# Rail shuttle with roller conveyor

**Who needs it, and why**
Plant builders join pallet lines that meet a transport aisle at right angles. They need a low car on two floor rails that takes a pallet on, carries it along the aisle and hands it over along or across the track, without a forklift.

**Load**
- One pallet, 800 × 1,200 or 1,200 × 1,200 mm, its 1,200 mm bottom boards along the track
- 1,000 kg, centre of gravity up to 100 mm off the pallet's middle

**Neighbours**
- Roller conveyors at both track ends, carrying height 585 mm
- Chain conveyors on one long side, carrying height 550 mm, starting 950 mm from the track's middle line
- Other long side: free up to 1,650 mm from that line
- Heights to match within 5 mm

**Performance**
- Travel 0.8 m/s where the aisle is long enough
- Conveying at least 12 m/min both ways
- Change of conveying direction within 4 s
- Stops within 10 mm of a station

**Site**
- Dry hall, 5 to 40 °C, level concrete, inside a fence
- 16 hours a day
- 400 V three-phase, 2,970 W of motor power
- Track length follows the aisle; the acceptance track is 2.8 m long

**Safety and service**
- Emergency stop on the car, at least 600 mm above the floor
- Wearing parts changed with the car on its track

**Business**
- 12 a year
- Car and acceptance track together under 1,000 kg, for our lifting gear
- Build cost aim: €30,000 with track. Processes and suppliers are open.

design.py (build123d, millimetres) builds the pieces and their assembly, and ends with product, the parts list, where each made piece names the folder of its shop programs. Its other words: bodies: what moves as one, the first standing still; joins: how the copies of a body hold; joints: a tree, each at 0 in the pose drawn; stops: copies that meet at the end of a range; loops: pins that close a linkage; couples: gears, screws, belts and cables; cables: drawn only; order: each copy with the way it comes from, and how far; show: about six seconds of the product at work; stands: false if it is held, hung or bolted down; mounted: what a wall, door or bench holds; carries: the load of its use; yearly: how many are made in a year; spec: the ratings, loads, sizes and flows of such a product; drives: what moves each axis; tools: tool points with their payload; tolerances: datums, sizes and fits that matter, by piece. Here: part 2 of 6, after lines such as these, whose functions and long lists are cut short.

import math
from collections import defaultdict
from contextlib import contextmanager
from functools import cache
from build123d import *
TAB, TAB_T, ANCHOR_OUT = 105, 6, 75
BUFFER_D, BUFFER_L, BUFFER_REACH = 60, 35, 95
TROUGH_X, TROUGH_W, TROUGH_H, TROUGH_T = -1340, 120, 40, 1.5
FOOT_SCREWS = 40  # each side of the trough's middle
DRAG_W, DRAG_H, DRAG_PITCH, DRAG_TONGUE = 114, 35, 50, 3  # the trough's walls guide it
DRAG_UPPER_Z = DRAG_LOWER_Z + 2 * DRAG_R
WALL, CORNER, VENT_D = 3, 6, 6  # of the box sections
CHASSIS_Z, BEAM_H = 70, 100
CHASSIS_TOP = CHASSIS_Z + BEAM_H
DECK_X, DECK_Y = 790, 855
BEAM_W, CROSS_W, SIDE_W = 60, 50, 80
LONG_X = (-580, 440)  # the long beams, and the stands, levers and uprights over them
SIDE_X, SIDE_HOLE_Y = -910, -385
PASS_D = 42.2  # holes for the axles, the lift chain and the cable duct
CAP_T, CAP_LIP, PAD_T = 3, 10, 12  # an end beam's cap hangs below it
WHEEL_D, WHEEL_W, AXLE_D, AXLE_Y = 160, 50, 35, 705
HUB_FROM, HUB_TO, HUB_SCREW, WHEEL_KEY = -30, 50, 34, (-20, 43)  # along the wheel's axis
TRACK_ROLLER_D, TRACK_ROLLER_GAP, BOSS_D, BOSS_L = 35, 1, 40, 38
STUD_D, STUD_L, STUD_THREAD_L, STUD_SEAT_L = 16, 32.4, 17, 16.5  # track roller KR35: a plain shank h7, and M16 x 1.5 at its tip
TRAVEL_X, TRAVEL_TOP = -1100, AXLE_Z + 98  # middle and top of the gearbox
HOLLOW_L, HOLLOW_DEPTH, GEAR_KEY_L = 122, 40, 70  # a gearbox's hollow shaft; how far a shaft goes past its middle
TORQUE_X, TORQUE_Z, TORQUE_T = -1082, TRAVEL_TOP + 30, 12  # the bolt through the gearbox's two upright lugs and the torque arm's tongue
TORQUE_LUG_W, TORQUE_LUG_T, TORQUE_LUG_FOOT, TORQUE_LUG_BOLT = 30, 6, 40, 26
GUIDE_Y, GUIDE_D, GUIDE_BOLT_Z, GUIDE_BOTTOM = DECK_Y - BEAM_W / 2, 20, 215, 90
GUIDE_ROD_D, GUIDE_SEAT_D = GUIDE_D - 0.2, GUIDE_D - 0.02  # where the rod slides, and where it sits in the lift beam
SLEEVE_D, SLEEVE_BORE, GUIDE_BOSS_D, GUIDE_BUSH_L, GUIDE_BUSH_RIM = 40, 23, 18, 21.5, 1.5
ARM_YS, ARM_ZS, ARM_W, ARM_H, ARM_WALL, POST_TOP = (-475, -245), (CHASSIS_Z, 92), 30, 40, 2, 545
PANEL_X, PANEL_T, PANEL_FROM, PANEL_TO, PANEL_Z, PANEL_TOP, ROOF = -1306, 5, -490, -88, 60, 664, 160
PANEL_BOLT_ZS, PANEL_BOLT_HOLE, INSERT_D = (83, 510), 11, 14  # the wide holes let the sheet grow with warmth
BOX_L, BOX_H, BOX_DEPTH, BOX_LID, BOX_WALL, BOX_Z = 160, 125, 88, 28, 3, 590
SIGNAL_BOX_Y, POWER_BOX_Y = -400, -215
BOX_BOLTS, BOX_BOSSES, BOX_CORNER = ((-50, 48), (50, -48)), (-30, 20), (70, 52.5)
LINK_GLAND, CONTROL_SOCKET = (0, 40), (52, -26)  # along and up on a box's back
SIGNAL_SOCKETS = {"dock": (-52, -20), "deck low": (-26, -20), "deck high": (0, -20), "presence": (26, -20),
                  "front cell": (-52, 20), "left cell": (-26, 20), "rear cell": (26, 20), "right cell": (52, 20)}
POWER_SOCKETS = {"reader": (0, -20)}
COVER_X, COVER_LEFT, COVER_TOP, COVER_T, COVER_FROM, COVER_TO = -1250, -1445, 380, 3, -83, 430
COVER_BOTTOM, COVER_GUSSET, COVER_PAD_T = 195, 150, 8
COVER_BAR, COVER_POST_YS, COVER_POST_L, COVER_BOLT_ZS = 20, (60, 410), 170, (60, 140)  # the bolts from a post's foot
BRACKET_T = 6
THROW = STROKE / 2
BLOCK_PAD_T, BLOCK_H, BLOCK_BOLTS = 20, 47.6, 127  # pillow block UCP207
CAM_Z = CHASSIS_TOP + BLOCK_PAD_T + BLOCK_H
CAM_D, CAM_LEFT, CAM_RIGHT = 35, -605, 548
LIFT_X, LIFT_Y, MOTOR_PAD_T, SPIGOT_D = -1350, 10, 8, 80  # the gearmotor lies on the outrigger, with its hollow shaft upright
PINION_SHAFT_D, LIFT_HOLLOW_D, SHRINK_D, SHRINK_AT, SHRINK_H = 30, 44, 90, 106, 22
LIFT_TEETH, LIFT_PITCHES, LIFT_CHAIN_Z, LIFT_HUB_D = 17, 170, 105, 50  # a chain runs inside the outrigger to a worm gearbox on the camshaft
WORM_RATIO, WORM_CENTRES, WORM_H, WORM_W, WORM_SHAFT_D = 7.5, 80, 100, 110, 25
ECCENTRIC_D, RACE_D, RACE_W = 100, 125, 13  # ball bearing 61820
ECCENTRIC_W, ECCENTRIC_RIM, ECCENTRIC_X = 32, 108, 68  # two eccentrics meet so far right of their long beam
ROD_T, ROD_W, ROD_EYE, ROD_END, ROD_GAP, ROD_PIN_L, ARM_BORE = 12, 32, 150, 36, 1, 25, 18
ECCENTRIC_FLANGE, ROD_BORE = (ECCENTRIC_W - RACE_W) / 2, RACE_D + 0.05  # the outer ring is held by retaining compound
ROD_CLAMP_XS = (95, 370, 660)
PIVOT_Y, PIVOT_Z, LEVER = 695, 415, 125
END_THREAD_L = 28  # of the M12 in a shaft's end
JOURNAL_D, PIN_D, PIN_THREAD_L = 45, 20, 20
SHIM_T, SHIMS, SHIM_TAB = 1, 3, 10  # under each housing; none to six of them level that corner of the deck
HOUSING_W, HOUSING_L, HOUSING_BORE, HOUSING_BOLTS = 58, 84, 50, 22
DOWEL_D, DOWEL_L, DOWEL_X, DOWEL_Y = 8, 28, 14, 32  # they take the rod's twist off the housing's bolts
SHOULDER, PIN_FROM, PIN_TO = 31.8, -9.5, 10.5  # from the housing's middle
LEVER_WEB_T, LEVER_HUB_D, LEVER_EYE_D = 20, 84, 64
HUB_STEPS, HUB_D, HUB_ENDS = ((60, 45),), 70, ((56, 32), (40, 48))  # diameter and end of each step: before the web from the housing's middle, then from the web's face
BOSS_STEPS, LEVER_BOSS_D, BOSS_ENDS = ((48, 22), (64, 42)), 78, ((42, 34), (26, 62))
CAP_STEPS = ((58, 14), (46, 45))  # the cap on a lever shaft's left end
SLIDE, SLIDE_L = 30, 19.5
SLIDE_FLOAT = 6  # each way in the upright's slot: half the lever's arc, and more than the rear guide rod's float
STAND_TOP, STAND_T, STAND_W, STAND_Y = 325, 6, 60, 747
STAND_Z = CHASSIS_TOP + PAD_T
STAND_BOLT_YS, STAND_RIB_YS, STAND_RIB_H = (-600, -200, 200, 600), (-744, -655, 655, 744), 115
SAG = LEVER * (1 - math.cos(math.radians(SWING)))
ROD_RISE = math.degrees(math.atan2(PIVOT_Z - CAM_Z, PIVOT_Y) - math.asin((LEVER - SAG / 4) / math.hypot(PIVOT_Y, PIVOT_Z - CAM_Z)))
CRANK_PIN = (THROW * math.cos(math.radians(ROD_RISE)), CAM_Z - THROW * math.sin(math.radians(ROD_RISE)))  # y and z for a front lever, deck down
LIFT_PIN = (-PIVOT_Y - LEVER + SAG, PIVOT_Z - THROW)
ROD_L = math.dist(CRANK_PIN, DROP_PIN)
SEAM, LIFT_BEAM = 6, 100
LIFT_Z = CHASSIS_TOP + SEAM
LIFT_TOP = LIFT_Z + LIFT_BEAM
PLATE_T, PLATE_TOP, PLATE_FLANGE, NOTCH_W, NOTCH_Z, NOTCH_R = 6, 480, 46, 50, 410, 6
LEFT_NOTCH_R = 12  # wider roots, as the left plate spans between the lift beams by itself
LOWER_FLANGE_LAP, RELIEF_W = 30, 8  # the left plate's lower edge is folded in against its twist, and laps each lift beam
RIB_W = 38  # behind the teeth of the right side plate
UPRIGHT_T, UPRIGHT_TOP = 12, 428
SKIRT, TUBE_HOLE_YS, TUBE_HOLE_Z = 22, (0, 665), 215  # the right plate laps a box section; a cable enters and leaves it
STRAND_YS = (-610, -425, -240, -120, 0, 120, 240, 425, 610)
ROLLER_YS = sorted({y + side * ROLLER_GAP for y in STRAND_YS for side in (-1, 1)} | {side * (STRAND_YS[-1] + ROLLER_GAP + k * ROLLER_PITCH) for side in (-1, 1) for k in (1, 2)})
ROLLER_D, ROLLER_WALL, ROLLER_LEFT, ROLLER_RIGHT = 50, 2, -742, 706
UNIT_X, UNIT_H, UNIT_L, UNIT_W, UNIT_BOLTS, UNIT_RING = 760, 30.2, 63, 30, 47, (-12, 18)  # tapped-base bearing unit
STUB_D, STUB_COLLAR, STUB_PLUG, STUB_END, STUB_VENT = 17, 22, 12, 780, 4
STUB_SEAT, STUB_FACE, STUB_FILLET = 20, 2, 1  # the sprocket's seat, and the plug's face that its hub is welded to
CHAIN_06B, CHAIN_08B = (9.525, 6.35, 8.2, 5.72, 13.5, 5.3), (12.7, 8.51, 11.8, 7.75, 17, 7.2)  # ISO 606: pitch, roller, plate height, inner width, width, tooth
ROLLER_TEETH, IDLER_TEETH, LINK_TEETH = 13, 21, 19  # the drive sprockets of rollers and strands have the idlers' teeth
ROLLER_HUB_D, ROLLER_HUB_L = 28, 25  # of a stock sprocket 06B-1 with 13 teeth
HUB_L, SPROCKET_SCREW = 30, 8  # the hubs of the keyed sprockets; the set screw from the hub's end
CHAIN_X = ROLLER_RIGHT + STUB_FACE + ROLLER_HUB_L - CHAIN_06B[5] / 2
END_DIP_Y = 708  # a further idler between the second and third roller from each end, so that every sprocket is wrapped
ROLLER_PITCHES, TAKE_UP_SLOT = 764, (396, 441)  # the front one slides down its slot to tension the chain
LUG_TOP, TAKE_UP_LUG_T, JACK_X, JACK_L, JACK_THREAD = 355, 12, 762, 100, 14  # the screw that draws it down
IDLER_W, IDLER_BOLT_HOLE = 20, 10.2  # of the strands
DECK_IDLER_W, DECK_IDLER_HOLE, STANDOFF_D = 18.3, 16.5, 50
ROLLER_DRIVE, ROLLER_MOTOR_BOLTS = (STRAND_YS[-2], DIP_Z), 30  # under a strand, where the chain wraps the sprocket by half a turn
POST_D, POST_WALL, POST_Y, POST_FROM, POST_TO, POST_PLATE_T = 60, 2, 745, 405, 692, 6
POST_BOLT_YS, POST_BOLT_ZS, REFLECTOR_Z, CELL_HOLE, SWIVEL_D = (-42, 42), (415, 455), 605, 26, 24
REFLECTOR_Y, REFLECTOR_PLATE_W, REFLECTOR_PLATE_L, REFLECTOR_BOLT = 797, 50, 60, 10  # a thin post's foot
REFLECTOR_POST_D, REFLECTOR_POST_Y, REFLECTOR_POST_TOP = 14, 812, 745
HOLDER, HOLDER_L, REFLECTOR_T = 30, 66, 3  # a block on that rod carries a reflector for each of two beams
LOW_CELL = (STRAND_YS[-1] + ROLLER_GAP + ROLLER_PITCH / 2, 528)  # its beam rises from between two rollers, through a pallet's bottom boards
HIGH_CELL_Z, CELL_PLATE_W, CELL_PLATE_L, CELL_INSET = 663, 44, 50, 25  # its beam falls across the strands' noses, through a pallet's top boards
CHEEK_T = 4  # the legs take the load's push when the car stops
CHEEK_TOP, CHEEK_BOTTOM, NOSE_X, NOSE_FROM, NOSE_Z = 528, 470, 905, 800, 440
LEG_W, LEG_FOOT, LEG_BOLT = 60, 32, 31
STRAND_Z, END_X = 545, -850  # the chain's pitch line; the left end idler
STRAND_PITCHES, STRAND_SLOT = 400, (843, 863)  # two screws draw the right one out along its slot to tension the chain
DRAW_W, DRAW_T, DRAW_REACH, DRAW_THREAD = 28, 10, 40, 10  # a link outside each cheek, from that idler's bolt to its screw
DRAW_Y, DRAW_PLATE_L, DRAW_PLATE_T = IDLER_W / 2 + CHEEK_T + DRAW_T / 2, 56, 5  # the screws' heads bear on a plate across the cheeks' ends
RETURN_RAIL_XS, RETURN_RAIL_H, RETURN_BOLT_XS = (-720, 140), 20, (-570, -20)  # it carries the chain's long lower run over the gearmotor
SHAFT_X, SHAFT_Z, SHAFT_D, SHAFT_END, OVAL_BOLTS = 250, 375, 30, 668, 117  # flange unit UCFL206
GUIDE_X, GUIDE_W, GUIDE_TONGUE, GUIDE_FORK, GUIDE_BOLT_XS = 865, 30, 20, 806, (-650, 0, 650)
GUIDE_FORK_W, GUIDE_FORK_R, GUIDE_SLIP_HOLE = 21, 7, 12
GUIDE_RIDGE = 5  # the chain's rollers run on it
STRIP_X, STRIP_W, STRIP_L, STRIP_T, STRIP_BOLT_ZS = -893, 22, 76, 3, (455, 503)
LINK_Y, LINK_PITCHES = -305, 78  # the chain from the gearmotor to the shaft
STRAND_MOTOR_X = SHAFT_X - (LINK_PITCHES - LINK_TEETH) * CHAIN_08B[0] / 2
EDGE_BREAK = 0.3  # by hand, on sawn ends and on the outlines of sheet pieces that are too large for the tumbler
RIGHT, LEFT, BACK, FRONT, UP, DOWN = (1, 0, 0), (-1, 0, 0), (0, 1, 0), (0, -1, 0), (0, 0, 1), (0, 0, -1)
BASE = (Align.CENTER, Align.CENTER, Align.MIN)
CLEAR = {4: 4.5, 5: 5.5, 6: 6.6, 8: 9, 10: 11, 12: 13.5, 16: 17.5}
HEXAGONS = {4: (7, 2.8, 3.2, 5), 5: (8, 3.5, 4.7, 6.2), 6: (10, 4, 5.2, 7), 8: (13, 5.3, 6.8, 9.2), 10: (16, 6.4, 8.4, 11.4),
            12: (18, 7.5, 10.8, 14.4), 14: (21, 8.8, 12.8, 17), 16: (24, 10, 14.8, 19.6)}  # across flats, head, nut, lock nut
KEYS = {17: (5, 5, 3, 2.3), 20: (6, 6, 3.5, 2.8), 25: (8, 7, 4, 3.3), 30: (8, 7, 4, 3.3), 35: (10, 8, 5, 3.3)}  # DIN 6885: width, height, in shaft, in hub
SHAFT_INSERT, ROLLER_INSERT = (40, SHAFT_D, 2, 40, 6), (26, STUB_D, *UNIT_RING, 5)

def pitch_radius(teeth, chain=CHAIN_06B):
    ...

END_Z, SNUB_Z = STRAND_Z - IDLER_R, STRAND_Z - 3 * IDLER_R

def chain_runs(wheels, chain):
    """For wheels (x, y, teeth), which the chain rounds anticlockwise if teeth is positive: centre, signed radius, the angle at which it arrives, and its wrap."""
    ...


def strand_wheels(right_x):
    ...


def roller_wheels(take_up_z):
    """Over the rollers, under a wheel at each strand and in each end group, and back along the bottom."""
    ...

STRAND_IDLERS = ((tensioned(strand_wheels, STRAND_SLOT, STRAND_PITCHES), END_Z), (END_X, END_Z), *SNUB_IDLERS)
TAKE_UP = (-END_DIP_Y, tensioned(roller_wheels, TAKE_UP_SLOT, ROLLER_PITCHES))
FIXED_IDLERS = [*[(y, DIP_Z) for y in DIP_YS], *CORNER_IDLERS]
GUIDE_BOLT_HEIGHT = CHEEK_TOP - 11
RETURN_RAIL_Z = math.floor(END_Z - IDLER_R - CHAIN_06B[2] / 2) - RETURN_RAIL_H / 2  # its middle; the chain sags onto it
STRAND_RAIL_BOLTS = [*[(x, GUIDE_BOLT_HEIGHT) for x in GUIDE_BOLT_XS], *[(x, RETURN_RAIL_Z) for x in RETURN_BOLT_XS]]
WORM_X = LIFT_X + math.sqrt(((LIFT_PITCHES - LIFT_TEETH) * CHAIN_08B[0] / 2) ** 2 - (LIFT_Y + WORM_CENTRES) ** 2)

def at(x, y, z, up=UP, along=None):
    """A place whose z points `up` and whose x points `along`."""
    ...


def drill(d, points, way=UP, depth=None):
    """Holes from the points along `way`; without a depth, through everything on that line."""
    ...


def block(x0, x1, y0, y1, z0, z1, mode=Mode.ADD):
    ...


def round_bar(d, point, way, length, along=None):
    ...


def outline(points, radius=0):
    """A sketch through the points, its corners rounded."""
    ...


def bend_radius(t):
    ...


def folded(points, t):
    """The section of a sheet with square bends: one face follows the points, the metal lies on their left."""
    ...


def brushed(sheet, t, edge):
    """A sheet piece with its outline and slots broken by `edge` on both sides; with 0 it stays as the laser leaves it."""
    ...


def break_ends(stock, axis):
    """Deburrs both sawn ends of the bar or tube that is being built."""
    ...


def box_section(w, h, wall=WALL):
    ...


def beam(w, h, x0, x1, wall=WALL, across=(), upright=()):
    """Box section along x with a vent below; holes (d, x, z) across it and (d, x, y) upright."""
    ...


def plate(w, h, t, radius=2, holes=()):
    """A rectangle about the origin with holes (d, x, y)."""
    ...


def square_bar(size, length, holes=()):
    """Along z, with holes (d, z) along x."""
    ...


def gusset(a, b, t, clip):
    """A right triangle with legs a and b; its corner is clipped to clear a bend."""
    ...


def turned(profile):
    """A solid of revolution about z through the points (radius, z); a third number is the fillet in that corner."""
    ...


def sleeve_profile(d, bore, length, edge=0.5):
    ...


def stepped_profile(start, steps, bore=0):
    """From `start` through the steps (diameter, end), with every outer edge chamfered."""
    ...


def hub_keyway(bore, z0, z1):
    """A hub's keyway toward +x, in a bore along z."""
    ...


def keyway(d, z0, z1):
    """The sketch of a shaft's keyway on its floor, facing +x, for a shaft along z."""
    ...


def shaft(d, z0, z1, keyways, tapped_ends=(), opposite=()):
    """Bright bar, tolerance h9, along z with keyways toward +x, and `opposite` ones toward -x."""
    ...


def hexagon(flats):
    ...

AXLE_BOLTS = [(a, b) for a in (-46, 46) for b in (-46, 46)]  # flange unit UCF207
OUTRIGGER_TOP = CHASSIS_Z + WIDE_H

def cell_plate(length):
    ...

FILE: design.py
@cache
def make_torque_lug():
    """An upright angle with a round top, about its inner face on the gearbox; the foot points to -y."""
    high, half = TORQUE_Z - TRAVEL_TOP, TORQUE_LUG_W / 2
    with BuildPart() as lug:
        extrude(Plane.YZ * folded([(-TORQUE_LUG_FOOT, 0), (0, 0), (0, high)], TORQUE_LUG_T), half, both=True)
        round_bar(TORQUE_LUG_W, (0, 0, high), FRONT, TORQUE_LUG_T)
        drill(CLEAR[8], [(0, 0, high)], BACK)
        drill(CLEAR[10], [(0, -TORQUE_LUG_BOLT, 0)])
    return lug.part


# ================================================================ side frame and covers
POST_X = PANEL_X + PANEL_T + ARM_W / 2
BOXES = {"Signal": (SIGNAL_BOX_Y, SIGNAL_SOCKETS), "Power": (POWER_BOX_Y, POWER_SOCKETS)}


def box_holes(name):
    """Diameter, along and up: for its bolts, the link cable's gland and the sockets, in a box's back and in the panel."""
    control = [(17.5, *CONTROL_SOCKET)] if name == "Power" else []
    return [*[(CLEAR[6], *p) for p in BOX_BOLTS], (20.5, *LINK_GLAND), *[(12.5, *p) for p in BOXES[name][1].values()], *control]


@cache
def make_side_arm():
    return beam(ARM_W, ARM_H, POST_X + ARM_W / 2, SIDE_X - SIDE_W / 2, ARM_WALL)


@cache
def make_side_post():
    with BuildPart() as post:
        extrude(box_section(ARM_W, ARM_W, ARM_WALL), POST_TOP - CHASSIS_Z)
        break_ends(post, Axis.Z)
        drill(INSERT_D, [(0, 0, z - CHASSIS_Z) for z in PANEL_BOLT_ZS], RIGHT)
    return post.part


def post_insert_profile():
    return sleeve_profile(INSERT_D - 0.2, 8, ARM_W)


@cache
def make_post_insert():  # M8, so that the panel's bolt does not crush the tube
    return turned(post_insert_profile())


@cache
def make_side_panel(edge=EDGE_BREAK):
    """Smoked cast sheet, bent hot into a roof; about its outer face, on the floor under the car's middle."""
    with BuildPart() as panel:
        section = folded([(PANEL_T, PANEL_Z), (PANEL_T, PANEL_TOP), (-ROOF, PANEL_TOP)], PANEL_T)
        extrude(Plane.XZ.offset(-PANEL_TO) * section, PANEL_TO - PANEL_FROM)
        drill(PANEL_BOLT_HOLE, [(0, y, z) for y in ARM_YS for z in PANEL_BOLT_ZS], RIGHT)
        for name, (y, _) in BOXES.items():
            for d, u, v in box_holes(name):
                drill(d, [(0, y + u, BOX_Z + v)], RIGHT)
    return brushed(panel.part, PANEL_T, edge)


SHELF_TOP, SHELF_L, SHELF_W = DRAG_UPPER_Z - DRAG_H / 2, 150, 70
COVER_POSTS = tuple(zip(COVER_POST_YS, (OUTRIGGER_TOP, CHASSIS_TOP + COVER_BAR)))  # their feet, on the outrigger and on the cover arm


@cache
def make_cover_arm():
    return square_bar(COVER_BAR, SIDE_X + SIDE_W / 2 - CORNER - COVER_X)


@cache
def make_cover_post():
    return square_bar(COVER_BAR, COVER_POST_L, [(CLEAR[8], z) for z in COVER_BOLT_ZS])


@cache
def make_cover_pad():
    pitch = COVER_BOLT_ZS[1] - COVER_BOLT_ZS[0]
    return plate(24, pitch + 24, COVER_PAD_T, holes=[(8, 0, side * pitch / 2) for side in (-1, 1)])


@cache
def make_motor_cover(edge=EDGE_BREAK):
    """A roof over the lift gearmotor on a wall beside it; no cable passes through it. About that wall's outer face, on the floor."""
    with BuildPart() as cover:
        section = folded([(0, COVER_BOTTOM), (0, COVER_TOP), (COVER_LEFT - COVER_X, COVER_TOP)], COVER_T)
        extrude(Plane.XZ.offset(-COVER_TO) * section, COVER_TO - COVER_FROM)
        drill(CLEAR[8], [(0, y, foot + z) for y, foot in COVER_POSTS for z in COVER_BOLT_ZS], RIGHT)
    return brushed(cover.part, COVER_T, edge)


@cache
def make_cover_gusset():
    return gusset(COVER_GUSSET, COVER_GUSSET + 15, COVER_T, 6)


@cache
def make_chain_shelf():
    """An angle on the end of an arm of the chassis; about that end, on the floor."""
    with BuildPart() as shelf:
        extrude(Plane.XZ * folded([(0, CHASSIS_TOP - 6), (0, SHELF_TOP), (-SHELF_L, SHELF_TOP)], BRACKET_T), SHELF_W / 2, both=True)
        drill(6, [(TROUGH_X - COVER_X + side * FOOT_SCREWS, 0, SHELF_TOP) for side in (-1, 1)], DOWN, BRACKET_T)
    return shelf.part


# ================================================================ lift
CAM_KEY_L, WORM_KEY_X = 2 * ECCENTRIC_W - 1, round(WORM_X)
CAM_KEYWAYS = [(WORM_KEY_X - GEAR_KEY_L / 2, WORM_KEY_X + GEAR_KEY_L / 2), *[(x + ECCENTRIC_X - CAM_KEY_L / 2, x + ECCENTRIC_X + CAM_KEY_L / 2) for x in LONG_X]]
STAND_H = STAND_TOP - STAND_Z
ECCENTRIC_L = ECCENTRIC_W - 0.2
ECCENTRIC_CENTRE = (CRANK_PIN[1] - CAM_Z, CRANK_PIN[0])  # of the disc, from the bore; the keyway points to +x
CIRCLIP_AT, CIRCLIP_T, CIRCLIP_SLOT, CIRCLIP_GROOVE = ECCENTRIC_FLANGE + RACE_W + 0.1, 3, 3.15, 96.5  # DIN 471, 100 x 3


@cache
def make_camshaft():
    return shaft(CAM_D, CAM_LEFT, CAM_RIGHT, CAM_KEYWAYS)


LIFT_SPROCKET_Z = LIFT_CHAIN_Z - CHAIN_08B[5] / 2  # the lower face of both sprockets
PINION_SHAFT_L, PINION_KEYWAY = 184, (2, 30)


def pinion_shaft_profile():
    return stepped_profile(0, [(PINION_SHAFT_D, PINION_SHAFT_L)])


@cache
def make_pinion_shaft():
    """It hangs in the lift gearmotor's shrink disc; about its lower end, which carries the sprocket."""
    return shaft(PINION_SHAFT_D, 0, PINION_SHAFT_L, [PINION_KEYWAY], tapped_ends=(0,))


def eccentric_profile():
    seat, rim, groove = ECCENTRIC_D / 2 + 0.005, ECCENTRIC_RIM / 2, CIRCLIP_GROOVE / 2
    return [(0, 0), (rim - 0.5, 0), (rim, 0.5), (rim, ECCENTRIC_FLANGE), (seat, ECCENTRIC_FLANGE), (seat, CIRCLIP_AT), (groove, CIRCLIP_AT),
            (groove, CIRCLIP_AT + CIRCLIP_SLOT), (seat, CIRCLIP_AT + CIRCLIP_SLOT), (seat, ECCENTRIC_L - 1), (seat - 1, ECCENTRIC_L), (0, ECCENTRIC_L)]


THIN_SIDE = (-ECCENTRIC_CENTRE[0] / THROW, -ECCENTRIC_CENTRE[1] / THROW, 0)


@cache
def make_eccentric():
    with BuildPart() as eccentric:
        with Locations(ECCENTRIC_CENTRE):
            add(turned(eccentric_profile()))
        drill(CAM_D, [(0, 0, 0)])  # H7, on bright bar h9
        hub_keyway(CAM_D, 0, ECCENTRIC_W)
        with Locations(at(0, 0, ECCENTRIC_FLANGE / 2, THIN_SIDE, UP)):
            Cylinder(3, ECCENTRIC_RIM, align=BASE, mode=Mode.SUBTRACT)  # M6 set screw
    return eccentric.part


@cache
def make_lift_rod(edge=EDGE_BREAK):
    with BuildPart() as rod:
        with BuildSketch() as sketch:
            Circle(ROD_EYE / 2)
            Rectangle(ROD_L, ROD_W, align=(Align.MIN, Align.CENTER))
            fillet(sketch.vertices().filter_by_position(Axis.X, ROD_EYE / 4, ROD_EYE / 2 - 1), 40)
            with Locations((ROD_L, 0)):
                Circle(ROD_END / 2)
        extrude(amount=ROD_T)
        drill(ROD_BORE, [(0, 0, 0)])
        drill(12, [(ROD_L, 0, 0)])
        drill(CLEAR[5], [(x, 0, 0) for x in ROD_CLAMP_XS])  # to hold it while the eye is milled
    return brushed(rod.part, ROD_T, edge)


@cache
def make_stand(edge=EDGE_BREAK):
    """A channel that carries the strands and two lever housings, and bridges a pillow block."""
    half = STAND_W / 2
    with BuildPart() as stand:
        extrude(Plane.XZ * folded([(half, STAND_H), (-half, STAND_H), (-half, 0), (half, 0)], STAND_T), STAND_Y, both=True)
        arch = outline([(-100, -20), (100, -20), (100, 50), (45, 106), (-45, 106), (-100, 50)], 8)
        extrude(Plane.YZ * arch, STAND_W, both=True, mode=Mode.SUBTRACT)
        for end in (-1, 1):  # open below the housings' bolts
            block(-half, half, end * (STAND_RIB_YS[2] - 15), end * STAND_Y, 0, 3 * STAND_T, Mode.SUBTRACT)
        drill(CLEAR[10], [(0, y, 0) for y in STAND_BOLT_YS], UP, STAND_T)
        drill(CLEAR[10], [(0, end * PIVOT_Y + side * HOUSING_BOLTS, STAND_H) for end in (-1, 1) for side in (-1, 1)], DOWN, STAND_T)
        drill(DOWEL_D, [(DOWEL_X, end * PIVOT_Y + side * DOWEL_Y, STAND_H) for end in (-1, 1) for side in (-1, 1)], DOWN, STAND_T)
        drill(6, [(0, y + side * LEG_BOLT, STAND_H) for y in STRAND_YS for side in (-1, 1)], DOWN, STAND_T)
    return brushed(stand.part, STAND_T, edge)


@cache
def make_stand_rib():
    w = STAND_W - STAND_T - 3
    with BuildPart() as rib:
        extrude(outline([(8, 0), (w, 0), (w, STAND_RIB_H), (0, STAND_RIB_H), (0, 8)]), STAND_T)
    return rib.part


@cache
def make_stand_strut():
    """It closes the channel over the pad that takes a lever's load."""
    w, h = STAND_W - STAND_T - 3, STAND_H - 2 * STAND_T
    with BuildPart() as strut:
        extrude(outline([(8, 0), (w, 0), (w, h), (8, h), (0, h - 8), (0, 8)]), STAND_T)
    return strut.part


HOUSING_H = PIVOT_Z - STAND_TOP - SHIMS * SHIM_T


@cache
def make_lever_housing():
    """About its bore; the foot lies toward -y."""
    with BuildPart() as housing:
        with BuildSketch():
            Circle(HOUSING_L / 2)
            Rectangle(HOUSING_L, HOUSING_H, align=(Align.CENTER, Align.MAX))
        extrude(amount=HOUSING_W / 2, both=True)
        drill(HOUSING_BORE, [(0, 0, 0)])
        drill(10, [(side * HOUSING_BOLTS, -HOUSING_H, 0) for side in (-1, 1)], BACK, 24)
        drill(DOWEL_D, [(side * DOWEL_Y, -HOUSING_H, DOWEL_X) for side in (-1, 1)], BACK, DOWEL_L - STAND_T)
    return housing.part


@cache
def make_housing_shim():
    """It is drawn out by its tab toward -x, away from the lever, past the slackened bolts and the dowels."""
    near, far, root = HOUSING_BOLTS - CLEAR[10] / 2, DOWEL_Y + DOWEL_D / 2 + 0.5, -CLEAR[10] / 2
    x, y = HOUSING_W / 2, HOUSING_L / 2
    half = [(x, near), (root, near), (root, far), (x, far), (x, y), (-x, y), (-x, SHIM_TAB), (-x - SHIM_TAB, SHIM_TAB)]
    with BuildPart() as shim:
        extrude(outline([*half, *[(a, -b) for a, b in half[::-1]]], 1), SHIM_T)
    return shim.part


WEB_AT = {end: ECCENTRIC_X - end * ECCENTRIC_W / 2 + ROD_T / 2 + ROD_GAP for end in (-1, 1)}  # from the housing's middle; a front lever's web lies one eccentric further out
WEB_PLAY = 0.3  # of the shaft and the boss in the web's holes, before welding


def lever_shaft_profile(end):
    web = WEB_AT[end]
    return stepped_profile(-SHOULDER, [(JOURNAL_D - 0.06, SHOULDER), *HUB_STEPS, (HUB_D, web), *[(d, web + z) for d, z in HUB_ENDS]])


def lever_shaft(end):
    with BuildPart() as lever:
        add(turned(lever_shaft_profile(end)))
        drill(12, [(0, 0, -SHOULDER)], UP, END_THREAD_L)
    return lever.part


@cache
def make_lever_shaft():
    return lever_shaft(1)


@cache
def make_long_lever_shaft():
    return lever_shaft(-1)


DROP_TURN = 90 - ROD_RISE  # from a lever's lifting arm to its lower arm


@cache
def make_lever_web():
    """A bell crank about its shaft: the lifting arm lies along x, and the rod pushes the lower arm."""
    with BuildPart() as web:
        with BuildSketch():
            Circle(LEVER_HUB_D / 2)
            for turn, d in ((0, LEVER_EYE_D), (DROP_TURN, ROD_END)):
                sine = (LEVER_HUB_D - d) / 2 / LEVER
                flank = [(x + r * sine, r * math.sqrt(1 - sine ** 2)) for x, r in ((0, LEVER_HUB_D / 2), (LEVER, d / 2))]
                add(outline([*flank, *[(x, -y) for x, y in flank[::-1]]]), rotation=turn)
                with PolarLocations(LEVER, 1, turn):
                    Circle(d / 2)
            with PolarLocations(LEVER, 1, DROP_TURN):
                Circle(ARM_BORE / 2, mode=Mode.SUBTRACT)
        extrude(amount=LEVER_WEB_T)
        drill(HUB_ENDS[0][0] + WEB_PLAY, [(0, 0, 0)])
        drill(BOSS_ENDS[0][0] + WEB_PLAY, [(LEVER, 0, 0)])
    return web.part


def lever_boss_profile(end):
    web = WEB_AT[end]
    return stepped_profile(PIN_FROM, [(PIN_D - 0.06, PIN_TO), *BOSS_STEPS, (LEVER_BOSS_D, web), *[(d, web + z) for d, z in BOSS_ENDS]])


def lever_boss(end):
    """Its left end is the pin for the slide block."""
    with BuildPart() as boss:
        add(turned(lever_boss_profile(end)))
        drill(8, [(0, 0, PIN_FROM)], UP, PIN_THREAD_L)
    return boss.part


@cache
def make_lever_boss():
    return lever_boss(1)


@cache
def make_long_lever_boss():
    return lever_boss(-1)


def lever_cap_profile():
    return stepped_profile(0, CAP_STEPS, CLEAR[12])


@cache
def make_lever_cap():
    """Bolted to the shaft's end, it limits the lever's end float."""
    return turned(lever_cap_profile())


@cache
def make_slide_block():
    """A greased bronze block on the lever's pin; it bears flat in the upright's slot."""
    with BuildPart() as slide:
        Box(SLIDE, SLIDE, SLIDE_L, align=BASE)
        drill(PIN_D, [(0, 0, 0)])
    return slide.part


# ================================================================ roller deck
LIFT_BEAM_Y = DECK_Y - LIFT_BEAM / 2
DECK_TUBE_X, DECK_TUBE_END = DECK_X - PLATE_T - SIDE_W / 2, DECK_Y - LIFT_BEAM


@cache
def make_deck_tube():
    """It takes the twist that the roller chain puts into the right side plate; along x, with the outer wall toward -y."""
    with BuildPart() as tube:
        add(beam(SIDE_W, LIFT_BEAM, -DECK_TUBE_END, DECK_TUBE_END))
        for along, way in zip(TUBE_HOLE_YS, (BACK, FRONT)):
            drill(PASS_D, [(along, 0, TUBE_HOLE_Z - LIFT_Z - LIFT_BEAM / 2)], way, SIDE_W)
    return tube.part


@cache
def make_roller_motor_bracket():
    """About the gearmotor's output shaft; it laps the deck tube's inner wall."""
    low, top = LIFT_Z + CORNER - ROLLER_DRIVE[1], ROLLER_MOTOR_BOLTS + 16
    with BuildPart() as bracket:
        extrude(outline([(-70, low), (70, low), (70, -ROLLER_MOTOR_BOLTS), (top, top), (-top, top), (-70, -ROLLER_MOTOR_BOLTS)], 4), PLATE_T)
        drill(40, [(0, 0, 0)])
        drill(CLEAR[8], [(a * ROLLER_MOTOR_BOLTS, b * ROLLER_MOTOR_BOLTS, 0) for a in (-1, 1) for b in (-1, 1)])
    return bracket.part


@cache
def make_lift_beam():
    half = DECK_X - CAP_T
    with BuildPart() as tube:
        add(beam(LIFT_BEAM, LIFT_BEAM, -half, half, upright=[(GUIDE_D, 0, LIFT_BEAM_Y - GUIDE_Y)]))
        drill(GUIDE_BOSS_D, [(0, -LIFT_BEAM / 2, GUIDE_BOLT_Z - LIFT_Z - LIFT_BEAM / 2)], BACK, WALL)
    return tube.part


def guide_rod_boss_profile():
    return sleeve_profile(GUIDE_BOSS_D - 0.2, CLEAR[8], DECK_Y - GUIDE_Y - GUIDE_SEAT_D / 2)


@cache
def make_guide_rod_boss():
    return turned(guide_rod_boss_profile())


@cache
def make_lift_beam_cap():
    return plate(LIFT_BEAM, LIFT_BEAM, CAP_T, CORNER)

def guide_rod_profile():
    r, seat, step, length = GUIDE_ROD_D / 2, GUIDE_SEAT_D / 2, LIFT_Z - GUIDE_BOTTOM, LIFT_TOP - GUIDE_BOTTOM
    return [(0, 0), (r - 1, 0), (r, 1), (r, step - 1), (seat, step), (seat, length - 0.5), (seat - 0.5, length), (0, length)]


@cache
def make_guide_rod():
    with BuildPart() as rod:
        add(turned(guide_rod_profile()))
        drill(8, [(0, 0, GUIDE_BOLT_Z - GUIDE_BOTTOM)], BACK)
    return rod.part


def side_plate(drive):
    """A comb whose teeth are folded in to carry the roller bearings; about its outer face, with the flange toward +x."""
    with BuildPart() as comb:
        extrude(Plane.XZ * folded([(PLATE_FLANGE, PLATE_TOP), (0, PLATE_TOP), (0, LIFT_TOP)], PLATE_T), DECK_Y, both=True)
        with BuildSketch(Plane.YZ):
            with Locations(*[(y, PLATE_TOP) for y in STRAND_YS]):
                RectangleRounded(NOTCH_W, 2 * (PLATE_TOP - NOTCH_Z), NOTCH_R if drive else LEFT_NOTCH_R)
        extrude(amount=PLATE_FLANGE, mode=Mode.SUBTRACT)
        drill(CLEAR[8], [(DECK_X - UNIT_X, y + side * UNIT_BOLTS / 2, PLATE_TOP) for y in ROLLER_YS for side in (-1, 1)], DOWN, PLATE_T)
        drill(6, [(0, y, z) for y in (*[u - POST_Y for u in POST_BOLT_YS], REFLECTOR_Y - REFLECTOR_BOLT) for z in POST_BOLT_ZS], RIGHT)
        if drive:  # turned half round in the car
            block(0, PLATE_T, 5 - DECK_TUBE_END, DECK_TUBE_END - 5, LIFT_TOP - SKIRT, LIFT_TOP)
            drill(DECK_IDLER_HOLE, [(0, -y, z) for y, z in FIXED_IDLERS], RIGHT)
            with BuildSketch(Plane.YZ):
                with Locations((END_DIP_Y, sum(TAKE_UP_SLOT) / 2)):
                    SlotCenterToCenter(TAKE_UP_SLOT[1] - TAKE_UP_SLOT[0], DECK_IDLER_HOLE, rotation=90)
            extrude(amount=PLATE_T, mode=Mode.SUBTRACT)
        else:  # the lower flange, between two bend reliefs
            half, root = DECK_TUBE_END + LOWER_FLANGE_LAP, LIFT_TOP + bend_radius(PLATE_T) + 1.5 * PLATE_T
            block(0, PLATE_T, -half - RELIEF_W, half + RELIEF_W, LIFT_TOP, root, Mode.SUBTRACT)
            drill(RELIEF_W, [(0, side * (half + RELIEF_W / 2), root) for side in (-1, 1)], RIGHT)
            extrude(Plane.XZ * folded([(0, root), (0, LIFT_TOP), (PLATE_FLANGE, LIFT_TOP)], PLATE_T), half, both=True)
    return comb.part


@cache
def make_left_side_plate(edge=EDGE_BREAK):
    return brushed(side_plate(False), PLATE_T, edge)


@cache
def make_right_side_plate(edge=EDGE_BREAK):
    return brushed(side_plate(True), PLATE_T, edge)


@cache
def make_plate_rib():
    """It ties a tooth of the right side plate to the deck tube; about the plate's inner face, on that tube."""
    high, clip = PLATE_TOP - PLATE_T - LIFT_TOP, 10
    with BuildPart() as rib:
        extrude(outline([(0, 0), (RIB_W, 0), (RIB_W, high), (clip, high), (0, high - clip)]), PLATE_T)
    return rib.part


TAKE_UP_LUG_L = RIB_W - 2


@cache
def make_takeup_lug():
    """A fork for the screw that draws the take-up down."""
    screw_x = JACK_X - DECK_X + PLATE_T + TAKE_UP_LUG_L / 2
    with BuildPart() as lug:
        add(plate(TAKE_UP_LUG_L, 30, TAKE_UP_LUG_T, holes=[(CLEAR[8], screw_x, 0)]))
        block(-TAKE_UP_LUG_L, screw_x, -CLEAR[8] / 2, CLEAR[8] / 2, 0, TAKE_UP_LUG_T, Mode.SUBTRACT)
    return lug.part


PIN_SLOT, PIN_SLOT_AT = (SLIDE + 2 * SLIDE_FLOAT, SLIDE + 0.3), (DECK_Y + LIFT_PIN[0] - SAG / 2, LIFT_PIN[1] - LIFT_TOP)


@cache
def make_upright():
    """About the lift beam's outer top edge."""
    high = UPRIGHT_TOP - LIFT_TOP
    with BuildPart() as upright:
        shape = [(3, 0), (95, 0), (95, high), (82, high), (82, 80), (66, 80), (66, high), (6, high), (6, 70), (3, 66)]
        extrude(outline(shape, 2), UPRIGHT_T)
        with BuildSketch():
            with Locations(PIN_SLOT_AT):
                Rectangle(*PIN_SLOT)
        extrude(amount=UPRIGHT_T, mode=Mode.SUBTRACT)
    return upright.part


@cache
def make_roller_tube():
    with BuildPart() as tube:
        round_bar(ROLLER_D, (0, 0, ROLLER_LEFT), UP, ROLLER_RIGHT - ROLLER_LEFT)
        drill(ROLLER_D - 2 * ROLLER_WALL, [(0, 0, 0)])
        break_ends(tube, Axis.Z)
    return tube.part


def stub_profile(*steps):
    """About the tube's end: a plug inside it, then steps (diameter, end, fillet at its root) down to the journal."""
    plug = ROLLER_D / 2 - ROLLER_WALL - 0.05
    points, z = [(0, -STUB_PLUG), (plug - 1, -STUB_PLUG), (plug, 1 - STUB_PLUG), (plug, STUB_FACE - 1), (plug - 1, STUB_FACE)], STUB_FACE
    for d, end, radius in steps:
        points += [(d / 2, z, radius), (d / 2, end)]
        z = end
    return [*points[:-1], (STUB_D / 2, z - 1), (STUB_D / 2 - 1, z), (0, z)]


IDLE_STUB = ((STUB_COLLAR, UNIT_X + UNIT_RING[0] + ROLLER_LEFT, STUB_FILLET), (STUB_D, STUB_END + ROLLER_LEFT, STUB_FILLET / 2))
DRIVE_STUB = ((STUB_SEAT - 0.05, UNIT_X + UNIT_RING[0] - STUB_FILLET - ROLLER_RIGHT, STUB_FILLET), (STUB_D, STUB_END - ROLLER_RIGHT, STUB_FILLET))


@cache
def make_idle_stub():
    with BuildPart() as stub:
        add(turned(stub_profile(*IDLE_STUB)))
        drill(STUB_VENT, [(16, 0, 0)])  # vents the tube for welding
    return stub.part


@cache
def make_drive_stub():
    return turned(stub_profile(*DRIVE_STUB))


STANDOFF_L = DECK_X - PLATE_T - CHAIN_X - DECK_IDLER_W / 2


def idler_standoff_profile():
    return sleeve_profile(STANDOFF_D, DECK_IDLER_HOLE, STANDOFF_L)


@cache
def make_idler_standoff():
    return turned(idler_standoff_profile())


@cache
def make_takeup_standoff():
    with BuildPart() as standoff:
        add(turned(idler_standoff_profile()))
        drill(8, [(0, 0, DECK_X - PLATE_T - JACK_X)], RIGHT, STANDOFF_D)
    return standoff.part


@cache
def make_post():
    with BuildPart() as post:
        round_bar(POST_D, (0, 0, 0), UP, POST_TO - POST_FROM)
        drill(POST_D - 2 * POST_WALL, [(0, 0, 0)])
        break_ends(post, Axis.Z)
        drill(CELL_HOLE, [(0, 0, HIGH_CELL_Z - POST_FROM)], RIGHT, POST_D)
    return post.part


@cache
def make_post_plate():
    x, y = LOW_CELL[0] - POST_Y, LOW_CELL[1] - POST_FROM
    left, top = x - CELL_PLATE_W / 2, y + CELL_INSET
    with BuildPart() as piece:
        extrude(outline([(left, 0), (56, 0), (56, 60), (22, 60), (22, top), (left, top)], 4), POST_PLATE_T)
        drill(CLEAR[6], [(u, z - POST_FROM, 0) for u in POST_BOLT_YS for z in POST_BOLT_ZS])
        drill(SWIVEL_D, [(x, y, 0)])  # M24 x 1.5
    return piece.part


@cache
def make_cell_plate():
    return cell_plate(CELL_PLATE_L)


HOLDER_BORE = REFLECTOR_POST_D + 0.2


@cache
def make_reflector_holder():
    """It slides on the rod; a set screw from -x holds it at its height."""
    with BuildPart() as holder:
        Box(HOLDER, HOLDER, HOLDER_L)
        drill(HOLDER_BORE, [(0, 0, 0)])
        drill(6, [(0, 0, 0)], LEFT, HOLDER)
    return holder.part


@cache
def make_reflector_plate():
    holes = [(CLEAR[6], REFLECTOR_BOLT, z - POST_FROM - REFLECTOR_PLATE_L / 2) for z in POST_BOLT_ZS]
    return plate(REFLECTOR_PLATE_W, REFLECTOR_PLATE_L, POST_PLATE_T, 5, holes)


@cache
def make_reflector_post():
    return shaft(REFLECTOR_POST_D, 0, REFLECTOR_POST_TOP - POST_FROM, [])


# ================================================================ strands
def cheek(side):
    """One wall of a strand, about its inner face, on the floor; side -1 lies toward the front. Its legs are folded out into feet."""
    root = STAND_TOP + 2 * CHEEK_T
    right = [(NOSE_X - 8, CHEEK_TOP), (NOSE_X, CHEEK_TOP - 8), (NOSE_X, NOSE_Z), (NOSE_FROM, NOSE_Z), (NOSE_FROM, CHEEK_BOTTOM)]
    left_leg, right_leg = [[(x + LEG_W / 2 + 20, CHEEK_BOTTOM), (x + LEG_W / 2, CHEEK_BOTTOM - 20), (x + LEG_W / 2, root), (x - LEG_W / 2, root),
                            (x - LEG_W / 2, CHEEK_BOTTOM - 20), (x - LEG_W / 2 - 20, CHEEK_BOTTOM)] for x in LONG_X]
    lobe = [(SHAFT_X + 85, CHEEK_BOTTOM), (SHAFT_X + 85, SHAFT_Z - 15), (SHAFT_X + 60, SHAFT_Z - 40), (SHAFT_X - 60, SHAFT_Z - 40), (SHAFT_X - 85, SHAFT_Z - 15), (SHAFT_X - 85, CHEEK_BOTTOM)]
    tab = [(RETURN_BOLT_XS[1] + x, z) for x, z in ((25, CHEEK_BOTTOM), (10, RETURN_RAIL_Z - 10), (-10, RETURN_RAIL_Z - 10), (-25, CHEEK_BOTTOM))]  # for the return rail
    face = Plane.XZ.offset(0 if side < 0 else -CHEEK_T)
    with BuildPart() as wall:
        extrude(face * outline([*right, *right_leg, *lobe, *tab, *left_leg, *[(-x, z) for x, z in right[::-1]]]), CHEEK_T)
        foot = [(0, root + 5), (0, STAND_TOP), (side * LEG_FOOT, STAND_TOP)]
        for x in LONG_X:
            extrude(Plane.YZ.offset(x) * folded(foot[::side], CHEEK_T), LEG_W / 2, both=True)
        drill(CLEAR[6], [(x, side * (LEG_BOLT - IDLER_W / 2), STAND_TOP) for x in LONG_X], UP, CHEEK_T)
        drill(IDLER_BOLT_HOLE, [(x, 0, z) for x, z in STRAND_IDLERS[1:]], BACK)
        with BuildSketch(face):
            with Locations((sum(STRAND_SLOT) / 2, END_Z)):
                SlotCenterToCenter(STRAND_SLOT[1] - STRAND_SLOT[0], IDLER_BOLT_HOLE)
        extrude(amount=CHEEK_T, mode=Mode.SUBTRACT)
        drill(56, [(SHAFT_X, 0, SHAFT_Z)], BACK)
        drill(CLEAR[12], [(SHAFT_X + k * OVAL_BOLTS / 2, 0, SHAFT_Z) for k in (-1, 1)], BACK)
        drill(CLEAR[6], [(x, 0, z) for x, z in STRAND_RAIL_BOLTS], BACK)
        if side < 0:
            drill(4, [(STRIP_X, 0, z) for z in STRIP_BOLT_ZS], BACK)
    return wall.part


@cache
def make_front_cheek(edge=EDGE_BREAK):
    return brushed(cheek(-1), CHEEK_T, edge)


@cache
def make_rear_cheek(edge=EDGE_BREAK):
    return brushed(cheek(1), CHEEK_T, edge)


def chain_guide_section():
    """About the cheeks' top edges: a tongue between them, and a head with a groove for the chain's plates and a ridge for its rollers."""
    tongue, head, groove, top = IDLER_W / 2, GUIDE_W / 2, CHAIN_06B[4] / 2 + 0.75, STRAND_Z - CHEEK_TOP
    floor, ridge = top - CHAIN_06B[2] / 2 - 1, top - CHAIN_06B[1] / 2
    half = [(tongue, -GUIDE_TONGUE), (tongue, 0), (head, 0), (head, top + 2), (groove, top + 2), (groove, floor), (GUIDE_RIDGE / 2, floor), (GUIDE_RIDGE / 2, ridge)]
    return half + [(-y, z) for y, z in half[::-1]]


@cache
def make_chain_guide():
    with BuildPart() as guide:
        extrude(Plane.YZ * outline(chain_guide_section()), GUIDE_X, both=True)
        with BuildSketch():  # forks round the end idlers
            with Locations((-GUIDE_FORK - 50, 0), (GUIDE_FORK + 50, 0)):
                RectangleRounded(100, GUIDE_FORK_W, GUIDE_FORK_R)
        extrude(amount=2 * GUIDE_TONGUE, both=True, mode=Mode.SUBTRACT)
        for x in GUIDE_BOLT_XS:  # fast in the middle, free to grow toward the ends
            drill(GUIDE_SLIP_HOLE if x else CLEAR[6], [(x, 0, GUIDE_BOLT_HEIGHT - CHEEK_TOP)], BACK)
    return guide.part


@cache
def make_return_rail():
    """About its middle line; both ends are ramps for the chain."""
    (left, right), half = RETURN_RAIL_XS, RETURN_RAIL_H / 2
    with BuildPart() as rail:
        extrude(Plane.XZ * outline([(left - half, -half), (right + half, -half), (right - half, half), (left + half, half)]), IDLER_W / 2, both=True)
        for x, d in zip(RETURN_BOLT_XS, (CLEAR[10], CLEAR[6])):  # fast by the gearmotor, free to grow to the left
            drill(d, [(x, 0, 0)], BACK)
    return rail.part


@cache
def make_takeup_link():
    """About the idler's bolt; its screw comes along -x through the tapped end, into the slot."""
    with BuildPart() as link:
        with BuildSketch():
            with Locations((-DRAW_W / 2, 0)):
                RectangleRounded(DRAW_REACH + DRAW_W / 2, DRAW_W, 4, align=(Align.MIN, Align.CENTER))
            with Locations((-IDLER_BOLT_HOLE / 2, 0)):
                SlotOverall(DRAW_REACH - DRAW_THREAD + IDLER_BOLT_HOLE / 2, IDLER_BOLT_HOLE, align=(Align.MIN, Align.CENTER), mode=Mode.SUBTRACT)
        extrude(amount=DRAW_T)
        drill(6, [(DRAW_REACH, 0, DRAW_T / 2)], LEFT, 2 * DRAW_THREAD)
    return link.part


@cache
def make_takeup_plate():
    return plate(DRAW_PLATE_L, DRAW_W, DRAW_PLATE_T, 3, [(CLEAR[6], side * DRAW_Y, 0) for side in (-1, 1)])


STRIP_Z = sum(STRIP_BOLT_ZS) / 2


@cache
def make_nose_strip():
    return plate(STRIP_W, STRIP_L, STRIP_T, 6, holes=[(CLEAR[4], 0, z - STRIP_Z) for z in STRIP_BOLT_ZS])


def cheek_spacer_profile():
    return sleeve_profile(22, CLEAR[12], IDLER_W)


@cache
def make_cheek_spacer():
    return turned(cheek_spacer_profile())


SHAFT_KEYWAYS = [(45 - SHAFT_END, SHAFT_END - 45)]


@cache
def make_strand_shaft():
    return shaft(SHAFT_D, -SHAFT_END, SHAFT_END, SHAFT_KEYWAYS)


# ================================================================ bought: fasteners
def shank(d, length):
    return turned([(0, 0), (d / 2, 0), (d / 2, 0.6 - length), (d / 2 - 0.6, -length), (0, -length)])


def hexagon_body(flats, high):
    """A hexagon on z = 0 with its corners turned off on both faces."""
    r, corner = flats / 2 - 0.05, flats / math.sqrt(3) + 0.1
    edge = (corner - r) * 0.75
    with BuildPart() as body:
        extrude(hexagon(flats), high)
        add(turned([(0, 0), (r, 0), (corner, edge), (corner, high - edge), (r, high), (0, high)]), mode=Mode.INTERSECT)
    return body.part


@cache
def make_bolt(d, length):  # ISO 4017
    with BuildPart() as bolt:
        add(hexagon_body(*HEXAGONS[d][:2]))
        add(shank(d, length))
    return bolt.part


@cache
def make_cap_screw(d, length):  # ISO 4762
    head, key = {4: (7, 3), 5: (8.5, 4), 6: (10, 5), 8: (13, 6)}[d]
    with BuildPart() as screw:
        add(turned([(0, 0), (head / 2, 0), (head / 2, 0.9 * d), (head / 2 - 0.1 * d, d), (0, d)]))
        add(shank(d, length))
        extrude(Plane.XY.offset(d) * hexagon(key), -0.55 * d, mode=Mode.SUBTRACT)
    return screw.part


@cache
def make_set_screw(d, length):  # ISO 4026
    with BuildPart() as screw:
        add(shank(d, length))
        extrude(hexagon(d / 2), -3.9, mode=Mode.SUBTRACT)
    return screw.part


@cache
def make_nut(d, lock=False):  # ISO 4032, ISO 7040
    flats, _, high, locked = HEXAGONS[d]
    with BuildPart() as nut:
        add(hexagon_body(flats, high))
        if lock:
            with Locations((0, 0, high)):
                Cone(0.47 * flats, 0.4 * flats, locked - high, align=BASE)
        drill(d, [(0, 0, 0)])
    return nut.part


@cache
def make_ring(d, bore, length):
    with BuildPart() as ring:
        Cylinder(d / 2, length, align=BASE)
        drill(bore, [(0, 0, 0)])
    return ring.part


@cache
def make_flanged_bush(bore, d, length, flange, t):
    """The flange lies on z = 0, the body below it."""
    return turned([(bore / 2, t, t / 2 + 0.2), (flange / 2, t), (flange / 2, 0), (d / 2, 0), (d / 2, t - length), (bore / 2, t - length)])


@cache
def make_shoulder_screw(d, length, thread, thread_length, head, high):  # ISO 7379
    with BuildPart() as screw:
        add(turned([(0, high), (head / 2 - 1, high), (head / 2, high - 1), (head / 2, 0), (d / 2 - 0.02, 0), (d / 2 - 0.02, -length), (0, -length)]))
        add(shank(thread, length + thread_length))
        extrude(Plane.XY.offset(high) * hexagon(d / 2), -0.6 * high, mode=Mode.SUBTRACT)
    return screw.part


@cache
def make_key(d, length):
    """DIN 6885 A, as it lies in a shaft of diameter d along z."""
    with BuildPart() as key:
        extrude(keyway(d, -length / 2, length / 2), KEYS[d][1])
    return key.part


@cache
def make_dowel():  # ISO 2338, m6
    r = DOWEL_D / 2 + 0.005
    return turned([(0, 0), (r - 0.8, 0), (r, 0.8), (r, DOWEL_L - 0.8), (r - 0.8, DOWEL_L), (0, DOWEL_L)])


@cache
def make_circlip():
    with BuildPart() as clip:
        with BuildSketch():
            Circle(57)
            Circle(CIRCLIP_GROOVE / 2, mode=Mode.SUBTRACT)
            Rectangle(9, 60, align=(Align.CENTER, Align.MAX), mode=Mode.SUBTRACT)
            with Locations((-9, -52.5), (9, -52.5)):
                Circle(1.75, mode=Mode.SUBTRACT)
        extrude(amount=CIRCLIP_T)
    return clip.part


@cache
def make_floor_anchor():  # stud, washer and nut, without the part in the concrete
    with BuildPart() as anchor:
        round_bar(12, (0, 0, -TAB_T), UP, 28)
        Cylinder(12, 2.5, align=BASE)
        with Locations((0, 0, 2.5)):
            add(hexagon_body(18, 10.8))
    return anchor.part


@cache
def make_threaded_rod(d, length):
    return shank(d, length)


@cache
def make_buffer():
    with BuildPart() as buffer:
        Cylinder(BUFFER_D / 2, BUFFER_L, align=BASE)
        fillet(buffer.edges().sort_by(Axis.Z)[-1], 5)
        drill(16, [(0, 0, 0)], UP, 16)
    return buffer.part


@cache
def make_grommet(hole, bore):
    """For a 3 mm wall that lies on z = 0."""
    r, lip = hole / 2, hole / 2 + 1.5
    return turned([(bore / 2, -2), (lip, -2), (lip, 0), (r, 0), (r, 3), (lip, 3), (lip, 5), (bore / 2, 5)])


@cache
def make_square_plug():
    with BuildPart() as plug:
        add(plate(ARM_W, ARM_W, 3, 2 * ARM_WALL))
        with BuildSketch():
            RectangleRounded(ARM_W - 2 * ARM_WALL + 0.06, ARM_W - 2 * ARM_WALL + 0.06, ARM_WALL + 0.03)
        extrude(amount=-12)
    return plug.part


@cache
def make_round_plug():
    r, s = POST_D / 2, POST_D / 2 - POST_WALL
    ribs = [point for z in (-3, -8, -13) for point in ((s - 1, z + 1), (s + 0.3, z + 0.5), (s + 0.3, z - 0.5), (s - 1, z - 2))]
    return turned([(0, 4), (r - 2, 4), (r, 2), (r, 0), (s - 1, 0), *ribs, (s - 4, -15), (s - 4, 0), (0, 0)])


# ================================================================ bought: bearings and wheels
def nipple(point, way):
    round_bar(7, point, way, 6)
    round_bar(4.4, point, way, 10)


def seat(rim, seal, z0, z1):
    """The room of a bearing insert along z, whose seals lie deep between z0 and z1."""
    drill(rim + 0.1, [(0, 0, 0)])
    drill(seal, [(0, 0, z0)], DOWN, 40)
    drill(seal, [(0, 0, z1)], UP, 40)


@cache
def make_axle_bearing():  # UCF207
    with BuildPart() as housing:
        add(plate(117, 117, 16, 12, [(14, *p) for p in AXLE_BOLTS]))
        with Locations((0, 0, 16)):
            Cone(45, 41, 18, align=BASE)
        nipple((0, 41, 25), BACK)
        seat(46, 66, 9, 29)
    return housing.part


@cache
def make_oval_bearing():  # UCFL206
    with BuildPart() as housing:
        with BuildSketch():
            Circle(40)
            with Locations((-OVAL_BOLTS / 2, 0), (OVAL_BOLTS / 2, 0)):
                Circle(15.5)
            add(outline([(-65, -14), (-16.8, -36.2), (16.8, -36.2), (65, -14), (65, 14), (16.8, 36.2), (-16.8, 36.2), (-65, 14)]))
        extrude(amount=14)
        with Locations((0, 0, 14)):
            Cone(38, 36, 17, align=BASE)
        nipple((0, 35, 23), BACK)
        seat(40, 57, 8, 28)
        drill(16, [(side * OVAL_BOLTS / 2, 0, 0) for side in (-1, 1)])
    return housing.part


@cache
def make_pillow_block():  # UCP207, about its shaft; the foot lies toward -y
    with BuildPart() as housing:
        block(-83.5, 83.5, -BLOCK_H, 18 - BLOCK_H, -24, 24)
        with BuildSketch():
            Circle(45)
            add(outline([(-49, -38), (49, -38), (45, 0), (-45, 0)]))
        extrude(amount=16.5, both=True)
        seat(46, 66, -10, 10)
        drill(17, [(side * BLOCK_BOLTS / 2, 0, 0) for side in (-1, 1)], BACK)
    return housing.part


@cache
def make_roller_bearing():  # PSHE17, about its shaft; the foot lies toward -y
    with BuildPart() as housing:
        block(-UNIT_L / 2, UNIT_L / 2, -UNIT_H, 15 - UNIT_H, -UNIT_W / 2, UNIT_W / 2)
        with BuildSketch():
            Circle(24)
            add(outline([(-30, -16), (30, -16), (23, 6.8), (-23, 6.8)]))
        extrude(amount=11, both=True)
        drill(ROLLER_INSERT[0] + 0.1, [(0, 0, 0)])
        for side in (-1, 1):
            drill(36, [(0, 0, side * 7)], (0, 0, side), 10)
        drill(8, [(side * UNIT_BOLTS / 2, -UNIT_H, 0) for side in (-1, 1)], BACK, 13)
    return housing.part


@cache
def make_outer_race():  # 61820-2RS: the outer ring, with the balls and the seals, which lie back from its faces
    r, s, seal = RACE_D / 2, ECCENTRIC_RIM / 2 + 0.05, RACE_D / 2 - 4
    return turned([(seal, 0), (r, 0), (r, RACE_W), (seal, RACE_W), (seal, RACE_W - 0.8), (s, RACE_W - 0.8), (s, 0.8), (seal, 0.8)])


def grub_screws(insert):
    """Where an insert's two grub screws meet the shaft, pointing outward."""
    _, bore, _, end, d = insert
    return [Rot(0, 0, turn) * at(bore / 2, 0, end - d / 2 - 1, RIGHT) for turn in (30, 150)]


@cache
def make_inner_ring(insert):
    d, bore, z0, z1, grub = insert
    with BuildPart() as ring:
        round_bar(d, (0, 0, z0), UP, z1 - z0)
        drill(bore, [(0, 0, 0)])
        chamfer(ring.edges().filter_by(GeomType.CIRCLE).sort_by(SortBy.RADIUS)[:2], 0.6)
        with Locations(*grub_screws(insert)):
            Cylinder(grub / 2, bore, mode=Mode.SUBTRACT)
    return ring.part


@cache
def make_wheel_centre():
    rim, half = WHEEL_D / 2 - 10, WHEEL_W / 2
    with BuildPart() as wheel:
        add(turned([(AXLE_D / 2, HUB_FROM), (30, HUB_FROM), (30, -6), (rim - 7, -6), (rim - 6, -half), (rim, -half), (rim, half), (rim - 6, half), (rim - 7, 6), (30, 6),
                    (30, HUB_TO), (AXLE_D / 2, HUB_TO)]))
        hub_keyway(AXLE_D, HUB_FROM, HUB_TO)
        drill(8, [(0, 0, HUB_SCREW)], RIGHT, 31)
    return wheel.part


@cache
def make_wheel_tread():
    r, half = WHEEL_D / 2, WHEEL_W / 2
    return turned([(r - 10, -half), (r - 2, -half), (r, 2 - half), (r, half - 2), (r - 2, half), (r - 10, half)])


@cache
def make_track_roller_stud():
    with BuildPart() as stud:
        add(turned([(0, 0), (12.5, 0), (12.5, 19.6), (0, 19.6)]))
        add(shank(STUD_D, STUD_L))
        extrude(Plane.XY.offset(19.6) * hexagon(8), -6, mode=Mode.SUBTRACT)
    return stud.part


@cache
def make_track_roller():
    with BuildPart() as ring:
        with Locations((0, 0, 0.8)):
            add(turned(sleeve_profile(TRACK_ROLLER_D, 25.1, 18)))
    return ring.part


# ================================================================ bought: sprockets and chains
def toothed_disc(teeth, chain):
    pitch, roller, *_, width = chain
    r = pitch_radius(teeth, chain)
    with BuildPart() as disc:
        with BuildSketch():
            Circle(r + 0.2 * pitch)
            with PolarLocations(r + 0.08 * roller, teeth):
                Circle(0.58 * roller, mode=Mode.SUBTRACT)
        extrude(amount=width / 2, both=True)
    return disc.part


@cache
def make_sprocket(teeth, chain, bore, hub, length):
    """Teeth about z = 0, hub toward +z, keyway and set screw toward +x."""
    start = -chain[5] / 2
    with BuildPart() as sprocket:
        add(toothed_disc(teeth, chain))
        round_bar(hub, (0, 0, start), UP, length)
        drill(bore, [(0, 0, 0)])
        with Locations((0, 0, start)):
            Cone(bore / 2 + 1.2, bore / 2, 1.2, align=BASE, mode=Mode.SUBTRACT)
        hub_keyway(bore, start, start + length)
        drill(6, [(0, 0, start + length - SPROCKET_SCREW)], RIGHT, hub)
    return sprocket.part


@cache
def make_roller_sprocket():
    """Teeth about z = 0, hub toward +z; the plain bore's chamfer clears the fillet of its seat."""
    with BuildPart() as sprocket:
        add(toothed_disc(ROLLER_TEETH, CHAIN_06B))
        round_bar(ROLLER_HUB_D, (0, 0, -CHAIN_06B[5] / 2), UP, ROLLER_HUB_L)
        drill(STUB_SEAT, [(0, 0, 0)])
        chamfer(sprocket.edges().group_by(Axis.Z)[-1].sort_by(SortBy.RADIUS)[0], 1.2 * STUB_FILLET)
    return sprocket.part


@cache
def make_idler(ring):
    with BuildPart() as idler:
        add(toothed_disc(IDLER_TEETH, CHAIN_06B))
        Cylinder(22, 12)
        drill(ring + 0.1, [(0, 0, 0)])
    return idler.part


def chain_loop(wheels, chain, links):  # the plates are two bands, and the rollers that lie in a sprocket are left out
    pitch, roller, high, inner, width, _ = chain
    runs = chain_runs(wheels, chain)

    def path(shift):
        arcs = [[Vector(x + (r + shift) * math.cos(come + k * wrap), y + (r + shift) * math.sin(come + k * wrap)) for k in (0, 0.5, 1)] for x, y, r, come, wrap in runs]
        return Wire([edge for arc, after in zip(arcs, [*arcs[1:], arcs[0]]) for edge in (Edge.make_three_point_arc(*arc), Edge.make_line(arc[2], after[0]))])

    middle = path(0)
    pins = [middle.position_at(k / links) for k in range(links)]
    free = [p for p in pins if all(math.hypot(p.X - x, p.Y - y) > abs(r) + 0.6 * pitch for x, y, r, *_ in runs)]
    band = Face(path(high / 2), [path(-high / 2)])
    with BuildPart() as loop:
        for z in (-width / 2, inner / 2):
            extrude(Pos(0, 0, z) * band, (width - inner) / 2, dir=UP)
        with Locations(*free):
            Cylinder(roller / 2, inner)
    return loop.part


@cache
def make_strand_chain():
    return chain_loop(strand_wheels(STRAND_IDLERS[0][0]), CHAIN_06B, STRAND_PITCHES)


@cache
def make_roller_chain():
    return chain_loop(roller_wheels(TAKE_UP[1]), CHAIN_06B, ROLLER_PITCHES)


@cache
def make_link_chain():
    return chain_loop([(x, SHAFT_Z, LINK_TEETH) for x in (STRAND_MOTOR_X, SHAFT_X)], CHAIN_08B, LINK_PITCHES)


@cache
def make_lift_chain():
    return chain_loop([(LIFT_X, LIFT_Y, LIFT_TEETH), (WORM_X, -WORM_CENTRES, LIFT_TEETH)], CHAIN_08B, LIFT_PITCHES)


DRAG_INNER = DRAG_W - 18
